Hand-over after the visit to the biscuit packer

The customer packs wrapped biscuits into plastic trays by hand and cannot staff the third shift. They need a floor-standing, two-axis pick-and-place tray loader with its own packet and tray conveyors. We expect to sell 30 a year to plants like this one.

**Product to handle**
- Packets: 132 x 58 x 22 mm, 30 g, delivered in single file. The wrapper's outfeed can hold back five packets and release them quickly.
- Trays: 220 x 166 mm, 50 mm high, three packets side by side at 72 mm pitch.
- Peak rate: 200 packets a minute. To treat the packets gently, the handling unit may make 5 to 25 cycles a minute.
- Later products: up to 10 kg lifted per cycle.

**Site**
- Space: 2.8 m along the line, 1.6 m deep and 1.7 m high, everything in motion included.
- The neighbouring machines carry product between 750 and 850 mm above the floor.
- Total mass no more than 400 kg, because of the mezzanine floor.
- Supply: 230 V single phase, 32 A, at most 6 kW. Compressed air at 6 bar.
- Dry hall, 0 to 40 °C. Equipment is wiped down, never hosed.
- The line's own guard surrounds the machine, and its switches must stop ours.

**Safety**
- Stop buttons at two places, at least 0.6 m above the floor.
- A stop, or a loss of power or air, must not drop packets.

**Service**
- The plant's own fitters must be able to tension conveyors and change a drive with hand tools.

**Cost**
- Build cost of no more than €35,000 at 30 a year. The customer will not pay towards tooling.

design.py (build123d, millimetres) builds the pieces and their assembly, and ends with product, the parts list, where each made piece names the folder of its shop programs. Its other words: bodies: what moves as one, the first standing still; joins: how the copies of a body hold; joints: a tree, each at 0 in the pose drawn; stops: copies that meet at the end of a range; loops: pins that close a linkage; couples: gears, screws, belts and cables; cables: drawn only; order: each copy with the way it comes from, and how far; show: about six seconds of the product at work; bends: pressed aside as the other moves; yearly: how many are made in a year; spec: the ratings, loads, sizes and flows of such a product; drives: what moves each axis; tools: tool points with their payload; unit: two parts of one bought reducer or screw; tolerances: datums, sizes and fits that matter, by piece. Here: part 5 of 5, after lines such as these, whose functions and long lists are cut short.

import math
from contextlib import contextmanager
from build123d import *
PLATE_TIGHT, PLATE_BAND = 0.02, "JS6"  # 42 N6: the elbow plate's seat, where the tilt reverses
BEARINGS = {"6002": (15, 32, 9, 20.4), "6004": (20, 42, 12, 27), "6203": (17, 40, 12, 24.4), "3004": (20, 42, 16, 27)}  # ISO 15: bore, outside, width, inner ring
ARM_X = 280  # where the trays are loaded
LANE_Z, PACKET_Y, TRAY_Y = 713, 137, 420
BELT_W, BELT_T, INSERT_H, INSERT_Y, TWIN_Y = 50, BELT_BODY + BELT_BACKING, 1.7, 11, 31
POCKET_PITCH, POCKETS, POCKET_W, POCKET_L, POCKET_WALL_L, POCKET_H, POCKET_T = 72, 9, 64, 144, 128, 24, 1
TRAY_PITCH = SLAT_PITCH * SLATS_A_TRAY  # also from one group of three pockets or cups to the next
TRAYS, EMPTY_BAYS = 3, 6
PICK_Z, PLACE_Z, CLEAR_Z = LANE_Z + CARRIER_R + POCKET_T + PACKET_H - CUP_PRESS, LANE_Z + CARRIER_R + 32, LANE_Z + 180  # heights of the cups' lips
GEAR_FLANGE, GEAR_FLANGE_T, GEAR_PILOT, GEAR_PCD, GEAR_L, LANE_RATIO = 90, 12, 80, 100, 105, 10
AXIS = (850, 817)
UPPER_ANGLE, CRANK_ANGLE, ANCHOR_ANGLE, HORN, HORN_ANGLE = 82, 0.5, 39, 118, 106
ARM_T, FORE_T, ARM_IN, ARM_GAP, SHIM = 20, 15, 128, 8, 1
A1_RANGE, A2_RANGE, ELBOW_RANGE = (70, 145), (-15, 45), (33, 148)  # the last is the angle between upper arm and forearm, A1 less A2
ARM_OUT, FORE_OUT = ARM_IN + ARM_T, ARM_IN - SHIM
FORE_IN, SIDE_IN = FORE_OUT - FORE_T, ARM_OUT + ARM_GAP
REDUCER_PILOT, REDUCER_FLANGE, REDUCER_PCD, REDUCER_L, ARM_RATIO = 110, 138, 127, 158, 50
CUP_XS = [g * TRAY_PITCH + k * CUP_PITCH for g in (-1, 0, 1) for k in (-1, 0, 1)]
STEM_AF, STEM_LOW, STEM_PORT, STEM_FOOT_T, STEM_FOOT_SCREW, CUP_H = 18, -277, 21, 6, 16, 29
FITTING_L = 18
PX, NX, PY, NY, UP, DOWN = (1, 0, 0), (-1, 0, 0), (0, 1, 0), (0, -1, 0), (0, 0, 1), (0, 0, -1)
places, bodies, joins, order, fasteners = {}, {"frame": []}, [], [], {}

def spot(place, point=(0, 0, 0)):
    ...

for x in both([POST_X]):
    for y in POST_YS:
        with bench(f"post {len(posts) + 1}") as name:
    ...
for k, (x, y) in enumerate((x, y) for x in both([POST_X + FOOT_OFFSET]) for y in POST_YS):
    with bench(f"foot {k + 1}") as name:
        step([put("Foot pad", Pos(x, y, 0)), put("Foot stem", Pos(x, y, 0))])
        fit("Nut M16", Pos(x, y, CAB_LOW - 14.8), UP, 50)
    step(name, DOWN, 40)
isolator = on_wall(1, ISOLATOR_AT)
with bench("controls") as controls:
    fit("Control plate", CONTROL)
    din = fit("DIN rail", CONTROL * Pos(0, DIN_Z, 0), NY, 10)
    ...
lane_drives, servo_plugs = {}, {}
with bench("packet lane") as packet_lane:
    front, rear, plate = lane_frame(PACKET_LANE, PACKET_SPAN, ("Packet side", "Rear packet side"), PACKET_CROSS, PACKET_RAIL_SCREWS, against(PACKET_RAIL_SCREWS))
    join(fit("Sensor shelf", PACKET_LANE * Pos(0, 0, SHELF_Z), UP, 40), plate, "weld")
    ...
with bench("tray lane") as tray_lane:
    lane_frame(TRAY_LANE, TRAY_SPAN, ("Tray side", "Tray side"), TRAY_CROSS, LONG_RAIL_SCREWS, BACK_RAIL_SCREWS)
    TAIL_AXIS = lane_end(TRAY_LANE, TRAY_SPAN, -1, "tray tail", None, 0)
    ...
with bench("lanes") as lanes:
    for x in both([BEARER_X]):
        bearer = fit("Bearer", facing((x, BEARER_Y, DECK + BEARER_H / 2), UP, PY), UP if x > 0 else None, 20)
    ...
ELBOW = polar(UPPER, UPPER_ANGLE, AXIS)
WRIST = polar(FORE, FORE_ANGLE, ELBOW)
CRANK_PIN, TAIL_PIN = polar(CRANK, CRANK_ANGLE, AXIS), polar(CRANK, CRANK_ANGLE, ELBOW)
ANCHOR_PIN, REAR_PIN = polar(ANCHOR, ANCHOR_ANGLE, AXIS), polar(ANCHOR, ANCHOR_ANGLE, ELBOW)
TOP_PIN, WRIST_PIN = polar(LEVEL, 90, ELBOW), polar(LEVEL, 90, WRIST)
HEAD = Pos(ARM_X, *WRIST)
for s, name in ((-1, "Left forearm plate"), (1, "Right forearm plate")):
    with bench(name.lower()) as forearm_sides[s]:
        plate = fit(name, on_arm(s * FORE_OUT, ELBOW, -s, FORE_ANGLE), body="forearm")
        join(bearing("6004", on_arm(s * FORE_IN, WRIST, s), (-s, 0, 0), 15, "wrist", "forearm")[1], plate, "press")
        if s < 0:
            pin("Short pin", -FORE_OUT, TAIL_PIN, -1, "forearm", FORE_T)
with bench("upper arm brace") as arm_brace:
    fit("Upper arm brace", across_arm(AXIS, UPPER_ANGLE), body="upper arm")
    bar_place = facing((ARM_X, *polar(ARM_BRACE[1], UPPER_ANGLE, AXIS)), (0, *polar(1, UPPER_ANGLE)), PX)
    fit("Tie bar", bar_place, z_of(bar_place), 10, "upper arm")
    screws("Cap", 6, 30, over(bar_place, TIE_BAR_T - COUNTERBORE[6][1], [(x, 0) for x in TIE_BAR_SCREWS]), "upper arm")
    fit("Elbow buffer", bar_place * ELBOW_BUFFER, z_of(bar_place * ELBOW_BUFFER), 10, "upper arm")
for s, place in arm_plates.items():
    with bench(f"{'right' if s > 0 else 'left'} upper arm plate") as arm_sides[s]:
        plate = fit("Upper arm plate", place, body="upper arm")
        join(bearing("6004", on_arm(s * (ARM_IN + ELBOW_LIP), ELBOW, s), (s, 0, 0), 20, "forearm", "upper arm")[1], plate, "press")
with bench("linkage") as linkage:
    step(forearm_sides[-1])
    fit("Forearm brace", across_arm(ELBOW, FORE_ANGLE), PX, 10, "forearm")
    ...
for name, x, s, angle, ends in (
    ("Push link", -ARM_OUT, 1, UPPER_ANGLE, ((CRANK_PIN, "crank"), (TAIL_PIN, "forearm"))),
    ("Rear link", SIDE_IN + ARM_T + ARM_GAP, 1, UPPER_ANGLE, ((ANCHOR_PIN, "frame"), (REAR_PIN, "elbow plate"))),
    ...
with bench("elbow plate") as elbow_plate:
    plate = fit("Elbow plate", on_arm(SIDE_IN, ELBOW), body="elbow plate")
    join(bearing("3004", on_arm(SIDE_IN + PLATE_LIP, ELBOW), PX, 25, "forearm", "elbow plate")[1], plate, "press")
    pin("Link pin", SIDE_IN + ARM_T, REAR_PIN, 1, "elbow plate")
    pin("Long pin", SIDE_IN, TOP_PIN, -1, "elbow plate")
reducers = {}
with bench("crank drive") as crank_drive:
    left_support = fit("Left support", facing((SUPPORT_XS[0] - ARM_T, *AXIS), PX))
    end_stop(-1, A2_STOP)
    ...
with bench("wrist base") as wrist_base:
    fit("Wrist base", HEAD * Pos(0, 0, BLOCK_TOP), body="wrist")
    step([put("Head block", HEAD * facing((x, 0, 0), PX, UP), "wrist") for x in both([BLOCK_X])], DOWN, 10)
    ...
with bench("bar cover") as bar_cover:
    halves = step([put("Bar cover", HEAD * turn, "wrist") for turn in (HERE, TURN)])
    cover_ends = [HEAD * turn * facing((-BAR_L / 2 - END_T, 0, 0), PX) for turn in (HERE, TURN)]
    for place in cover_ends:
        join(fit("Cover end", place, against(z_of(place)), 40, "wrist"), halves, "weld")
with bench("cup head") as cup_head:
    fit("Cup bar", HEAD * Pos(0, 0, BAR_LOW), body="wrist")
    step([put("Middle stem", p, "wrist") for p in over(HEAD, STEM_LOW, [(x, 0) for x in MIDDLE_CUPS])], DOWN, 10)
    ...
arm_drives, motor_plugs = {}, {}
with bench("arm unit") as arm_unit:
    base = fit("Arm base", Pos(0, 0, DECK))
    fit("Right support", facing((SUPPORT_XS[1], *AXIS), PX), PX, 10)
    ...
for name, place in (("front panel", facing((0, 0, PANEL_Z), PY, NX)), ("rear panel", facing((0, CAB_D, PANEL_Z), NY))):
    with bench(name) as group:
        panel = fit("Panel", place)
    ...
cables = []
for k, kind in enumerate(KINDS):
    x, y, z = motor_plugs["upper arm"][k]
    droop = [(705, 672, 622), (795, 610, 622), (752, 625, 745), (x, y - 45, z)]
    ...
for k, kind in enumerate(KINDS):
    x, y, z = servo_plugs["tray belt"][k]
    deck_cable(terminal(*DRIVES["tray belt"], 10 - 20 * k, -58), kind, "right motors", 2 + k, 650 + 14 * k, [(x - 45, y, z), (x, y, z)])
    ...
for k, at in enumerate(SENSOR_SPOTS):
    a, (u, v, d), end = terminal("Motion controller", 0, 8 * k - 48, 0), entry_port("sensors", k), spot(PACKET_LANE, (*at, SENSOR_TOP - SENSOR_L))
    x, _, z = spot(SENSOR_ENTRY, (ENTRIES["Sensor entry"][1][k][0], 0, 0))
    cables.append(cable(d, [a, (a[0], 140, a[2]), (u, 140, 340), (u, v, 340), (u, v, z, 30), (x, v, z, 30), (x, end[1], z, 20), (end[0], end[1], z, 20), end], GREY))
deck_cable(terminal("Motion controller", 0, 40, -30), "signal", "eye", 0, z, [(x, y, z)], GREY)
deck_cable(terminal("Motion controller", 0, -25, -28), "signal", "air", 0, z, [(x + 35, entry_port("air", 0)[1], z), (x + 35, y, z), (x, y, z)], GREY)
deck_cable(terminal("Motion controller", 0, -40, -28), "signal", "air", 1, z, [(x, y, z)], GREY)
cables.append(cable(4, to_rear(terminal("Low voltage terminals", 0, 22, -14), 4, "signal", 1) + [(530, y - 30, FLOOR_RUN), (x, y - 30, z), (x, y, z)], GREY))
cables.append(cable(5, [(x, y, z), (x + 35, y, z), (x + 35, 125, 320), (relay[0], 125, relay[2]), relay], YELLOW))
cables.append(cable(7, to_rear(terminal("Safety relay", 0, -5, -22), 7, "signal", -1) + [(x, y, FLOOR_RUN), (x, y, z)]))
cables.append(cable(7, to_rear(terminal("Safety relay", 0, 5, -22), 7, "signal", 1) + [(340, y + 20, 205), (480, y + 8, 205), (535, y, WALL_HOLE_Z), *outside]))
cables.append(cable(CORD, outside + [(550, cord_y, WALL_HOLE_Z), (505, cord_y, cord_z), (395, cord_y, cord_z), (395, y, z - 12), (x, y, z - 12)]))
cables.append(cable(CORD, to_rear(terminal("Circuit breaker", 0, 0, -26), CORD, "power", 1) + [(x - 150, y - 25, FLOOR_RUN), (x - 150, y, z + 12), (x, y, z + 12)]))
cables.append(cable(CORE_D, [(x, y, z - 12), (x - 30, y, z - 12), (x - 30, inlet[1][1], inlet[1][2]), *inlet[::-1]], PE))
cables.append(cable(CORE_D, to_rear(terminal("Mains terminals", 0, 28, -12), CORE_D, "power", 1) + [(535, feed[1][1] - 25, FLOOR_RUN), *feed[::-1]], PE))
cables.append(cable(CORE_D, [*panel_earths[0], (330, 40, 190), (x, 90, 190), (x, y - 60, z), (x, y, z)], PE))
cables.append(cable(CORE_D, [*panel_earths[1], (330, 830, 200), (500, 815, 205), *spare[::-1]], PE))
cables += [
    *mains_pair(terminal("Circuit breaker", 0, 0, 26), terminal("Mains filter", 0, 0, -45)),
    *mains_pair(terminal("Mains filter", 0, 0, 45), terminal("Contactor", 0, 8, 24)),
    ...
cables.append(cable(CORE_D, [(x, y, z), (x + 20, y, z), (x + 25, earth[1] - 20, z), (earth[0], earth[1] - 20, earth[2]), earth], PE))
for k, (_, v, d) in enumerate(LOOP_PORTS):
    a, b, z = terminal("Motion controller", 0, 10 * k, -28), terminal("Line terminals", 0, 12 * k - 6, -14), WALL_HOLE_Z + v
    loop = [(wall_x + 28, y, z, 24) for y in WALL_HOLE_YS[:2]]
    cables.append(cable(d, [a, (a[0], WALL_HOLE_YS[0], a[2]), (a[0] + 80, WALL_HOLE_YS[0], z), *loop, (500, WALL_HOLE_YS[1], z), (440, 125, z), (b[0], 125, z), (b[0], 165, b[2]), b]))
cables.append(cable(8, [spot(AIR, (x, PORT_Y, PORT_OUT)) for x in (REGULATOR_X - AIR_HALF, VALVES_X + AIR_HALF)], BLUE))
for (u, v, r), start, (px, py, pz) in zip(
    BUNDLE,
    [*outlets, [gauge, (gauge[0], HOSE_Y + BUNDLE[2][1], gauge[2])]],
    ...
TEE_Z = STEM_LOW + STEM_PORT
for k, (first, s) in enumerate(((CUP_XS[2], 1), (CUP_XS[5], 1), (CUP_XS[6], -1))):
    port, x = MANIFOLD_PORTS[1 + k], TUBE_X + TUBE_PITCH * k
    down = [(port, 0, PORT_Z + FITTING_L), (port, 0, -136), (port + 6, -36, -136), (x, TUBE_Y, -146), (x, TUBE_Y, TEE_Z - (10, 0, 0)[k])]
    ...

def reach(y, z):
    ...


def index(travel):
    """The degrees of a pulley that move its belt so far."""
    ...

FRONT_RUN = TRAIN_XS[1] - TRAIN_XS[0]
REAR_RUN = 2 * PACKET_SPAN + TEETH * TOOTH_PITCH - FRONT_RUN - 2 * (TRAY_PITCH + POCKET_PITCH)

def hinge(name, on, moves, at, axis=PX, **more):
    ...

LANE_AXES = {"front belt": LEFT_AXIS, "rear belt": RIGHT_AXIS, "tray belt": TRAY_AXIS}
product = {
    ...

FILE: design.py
    "joints": [
        # A1 and A2 have their whole ranges only together: the controller keeps the head above the lanes and the deck, and the elbow within its range.
        hinge("A1", "frame", "upper arm", (ARM_X + ARM_OUT, *AXIS), range=[end - UPPER_ANGLE for end in A1_RANGE]),
        hinge("A2", "frame", "crank", (ARM_X - SIDE_IN - ARM_T, *AXIS), range=[end - CRANK_ANGLE for end in A2_RANGE]),
        hinge("elbow", "upper arm", "forearm", (ARM_X, *ELBOW), range=[UPPER_ANGLE - CRANK_ANGLE - end for end in ELBOW_RANGE[::-1]]),
        hinge("wrist", "forearm", "wrist", (ARM_X, *WRIST)),
        hinge("push link", "crank", "push link", (ARM_X - ARM_IN - ARM_T / 2, *CRANK_PIN)),
        hinge("elbow plate", "forearm", "elbow plate", (ARM_X + SIDE_IN + ARM_T / 2, *ELBOW)),
        hinge("rear link", "frame", "rear link", (ARM_X + SIDE_IN + ARM_GAP + 1.5 * ARM_T, *ANCHOR_PIN)),
        hinge("top link", "elbow plate", "top link", (ARM_X + FORE_OUT - ARM_T / 2, *TOP_PIN)),
        *[hinge(f"{axis} rotor", "frame", f"{body} rotor", spot(reducers[body][0], (0, 0, REDUCER_L))) for axis, body in (("A1", "upper arm"), ("A2", "crank"))],
        *[hinge(body, "frame", body, at, PY) for body, at in LANE_AXES.items()],
        *[hinge(f"{body} rotor", "frame", f"{body} rotor", (at[0], servo_plugs[body][0][1], at[2]), PY) for body, at in LANE_AXES.items()],
        hinge("front idler", "frame", "front idler", (RIGHT_AXIS[0], PACKET_Y - TWIN_Y, LANE_Z), PY),
        hinge("rear idler", "frame", "rear idler", (LEFT_AXIS[0], PACKET_Y + TWIN_Y, LANE_Z), PY),
        hinge("tray tail", "frame", "tray tail", TAIL_AXIS, PY),
        hinge("isolator", "frame", "isolator knob", spot(isolator), range=[0, 90], holds_by=["Isolator knob-1", "Isolator-1"]),
    ],
    "stops": [{"joint": "isolator", "at": at, "between": ["Isolator knob-1", "Isolator-1"]} for at in (0, 90)],
    "loops": [
        {"between": ["push link", "forearm"], "at": [ARM_X - ARM_IN - ARM_T / 2, *TAIL_PIN], "axis": PX},
        {"between": ["rear link", "elbow plate"], "at": [ARM_X + SIDE_IN + ARM_GAP + 1.5 * ARM_T, *REAR_PIN], "axis": PX},
        {"between": ["top link", "wrist"], "at": [ARM_X + FORE_OUT - ARM_T / 2, *WRIST_PIN], "axis": PX},
    ],
    "couples": [
        *[{"follows": f"{axis} rotor", "drive": axis, "ratio": ARM_RATIO, "between": arm_drives[body][2:], "unit": True} for axis, body in (("A1", "upper arm"), ("A2", "crank"))],
        *[{"follows": f"{body} rotor", "drive": body, "ratio": LANE_RATIO, "between": parts[2:], "unit": True} for body, parts in lane_drives.items()],
        {"follows": "front idler", "drive": "front belt", "between": ["Idler-2", "Pulley-1"], "belt": "Front belt-1"},
        {"follows": "rear idler", "drive": "rear belt", "between": ["Idler-1", "Pulley-2"], "belt": "Rear belt-1"},
        {"follows": "tray tail", "drive": "tray belt", "between": ["Pulley-3", "Pulley-4"], "belt": "Tray belt-1"},
    ],
    "bends": [[f"Cup lip-{k}", f"Green packet-{k}"] for k in range(1, POCKETS + 1)],
    "drives": [
        *[{"joint": axis, "by": arm_drives[body][:2], "rated": 200, "peak": 400, "speed": 150, "brake": True} for axis, body in (("A1", "upper arm"), ("A2", "crank"))],
        *[{"joint": body, "by": parts[:2], "rated": 22, "peak": 60, "speed": 600 if body == "tray belt" else 1500} for body, parts in lane_drives.items()],
    ],
    "tools": [{"on": "Cup lip-5", "at": spot(HEAD, (0, 0, STEM_LOW - CUP_H)), "payload_kg": 10}],

    # 230 V AC, 32 A: plug, isolator and breaker (cord 3 x 4 mm2), then filter, two contactors in series and fused terminals (single cores of 6 mm2, as all earth leads).
    # From 16 A fuses, cables of 3 x 1.5 mm2 feed five servo drives (18 A peak on the arm, 15 A on the lanes).
    # 24 V DC, 6 A: the power supply, on a 6 A breaker behind the filter, serves the controller, safety relay and fan through fused terminals.
    # The same breaker, ahead of the contactors, feeds the drives' control supplies (230 V, 0.2 A each, 2 x 1 mm2 from drive to drive): their ready contacts, bus and encoders work while the contactors are open.
    # Each motor has a power cable and an encoder cable from its drive; the drives hang on the controller's bus, and the arm's two share the braking resistor.
    # The output board, fed through the safety relay's delayed contacts, switches both brakes (0.8 A each, by two cores of the power cables) at their own drives' brake outputs.
    # Each coil lets go against a 30 V Zener diode, so that its brake closes in some 30 ms.
    # The tray eye, packet eye, two home sensors and the vacuum switch go to the controller's inputs, and both valves (0.1 A each) to its outputs, outside the stop circuit.
    # Either stop button, a switch at the guard's socket, a drive's ready contact or the braking resistor's thermal switch opens the safety relay: a stop of category 1.
    # At once the drives slow down under power, and set the brakes; after 0.3 s the relay cuts their torque, both contactors and the brakes' supply. It is reset by hand.
    # Air at 5 bar goes through the shut-off valve, regulator and valves to the ejector, whose vacuum reaches the cups through the manifold.
    # Without current the vacuum valve is open and the blow-off valve is shut, and without air the ejector's non-return valve holds: the packets stay on the cups.
    "cables": cables,
    "tolerances": {"together": [["Arm base", "Right support"], ["Arm base", "Left support"], ["Upper arm plate", "Main shaft"], ["Left forearm plate", "Elbow shaft"], ["Right forearm plate", "Elbow shaft"]],
                   "Elbow plate": {"features": [{"at": [(PLATE_TIGHT - BEARINGS["3004"][1]) / 2, 0, ARM_T / 2], "size": PLATE_BAND}]}},
    "order": order,
    "show": [
        {"move": reach(PACKET_Y, CLEAR_Z), "seconds": 1.0},
        {"move": reach(PACKET_Y, PICK_Z), "seconds": 0.5},
        {"move": reach(PACKET_Y, CLEAR_Z), "seconds": 0.5},
        {"move": {**reach(TRAY_Y, CLEAR_Z), "front belt": index(FRONT_RUN / 2), "rear belt": index(REAR_RUN / 2)}, "seconds": 1.0},
        {"move": {**reach(TRAY_Y, PLACE_Z), "front belt": index(FRONT_RUN), "rear belt": index(REAR_RUN)}, "seconds": 1.0},
        {"move": reach(TRAY_Y, CLEAR_Z), "seconds": 0.5},
        {"move": {"A1": 0, "A2": 0, "tray belt": index(TRAYS * TRAY_PITCH)}, "seconds": 1.5},
    ],
    "spec": {"grams": 320000, "volts": 230, "watts": 6000, "celsius": [0, 40],
             "flows": [{"of": "air", "bar": 0.85, "in": spot(HEAD, (CUP_XS[0], 0, STEM_LOW - CUP_H + 5)), "out": spot(HEAD, (CUP_XS[0], -STEM_AF / 2 - FITTING_L + 3, TEE_Z)), "bore": 2}]},
}
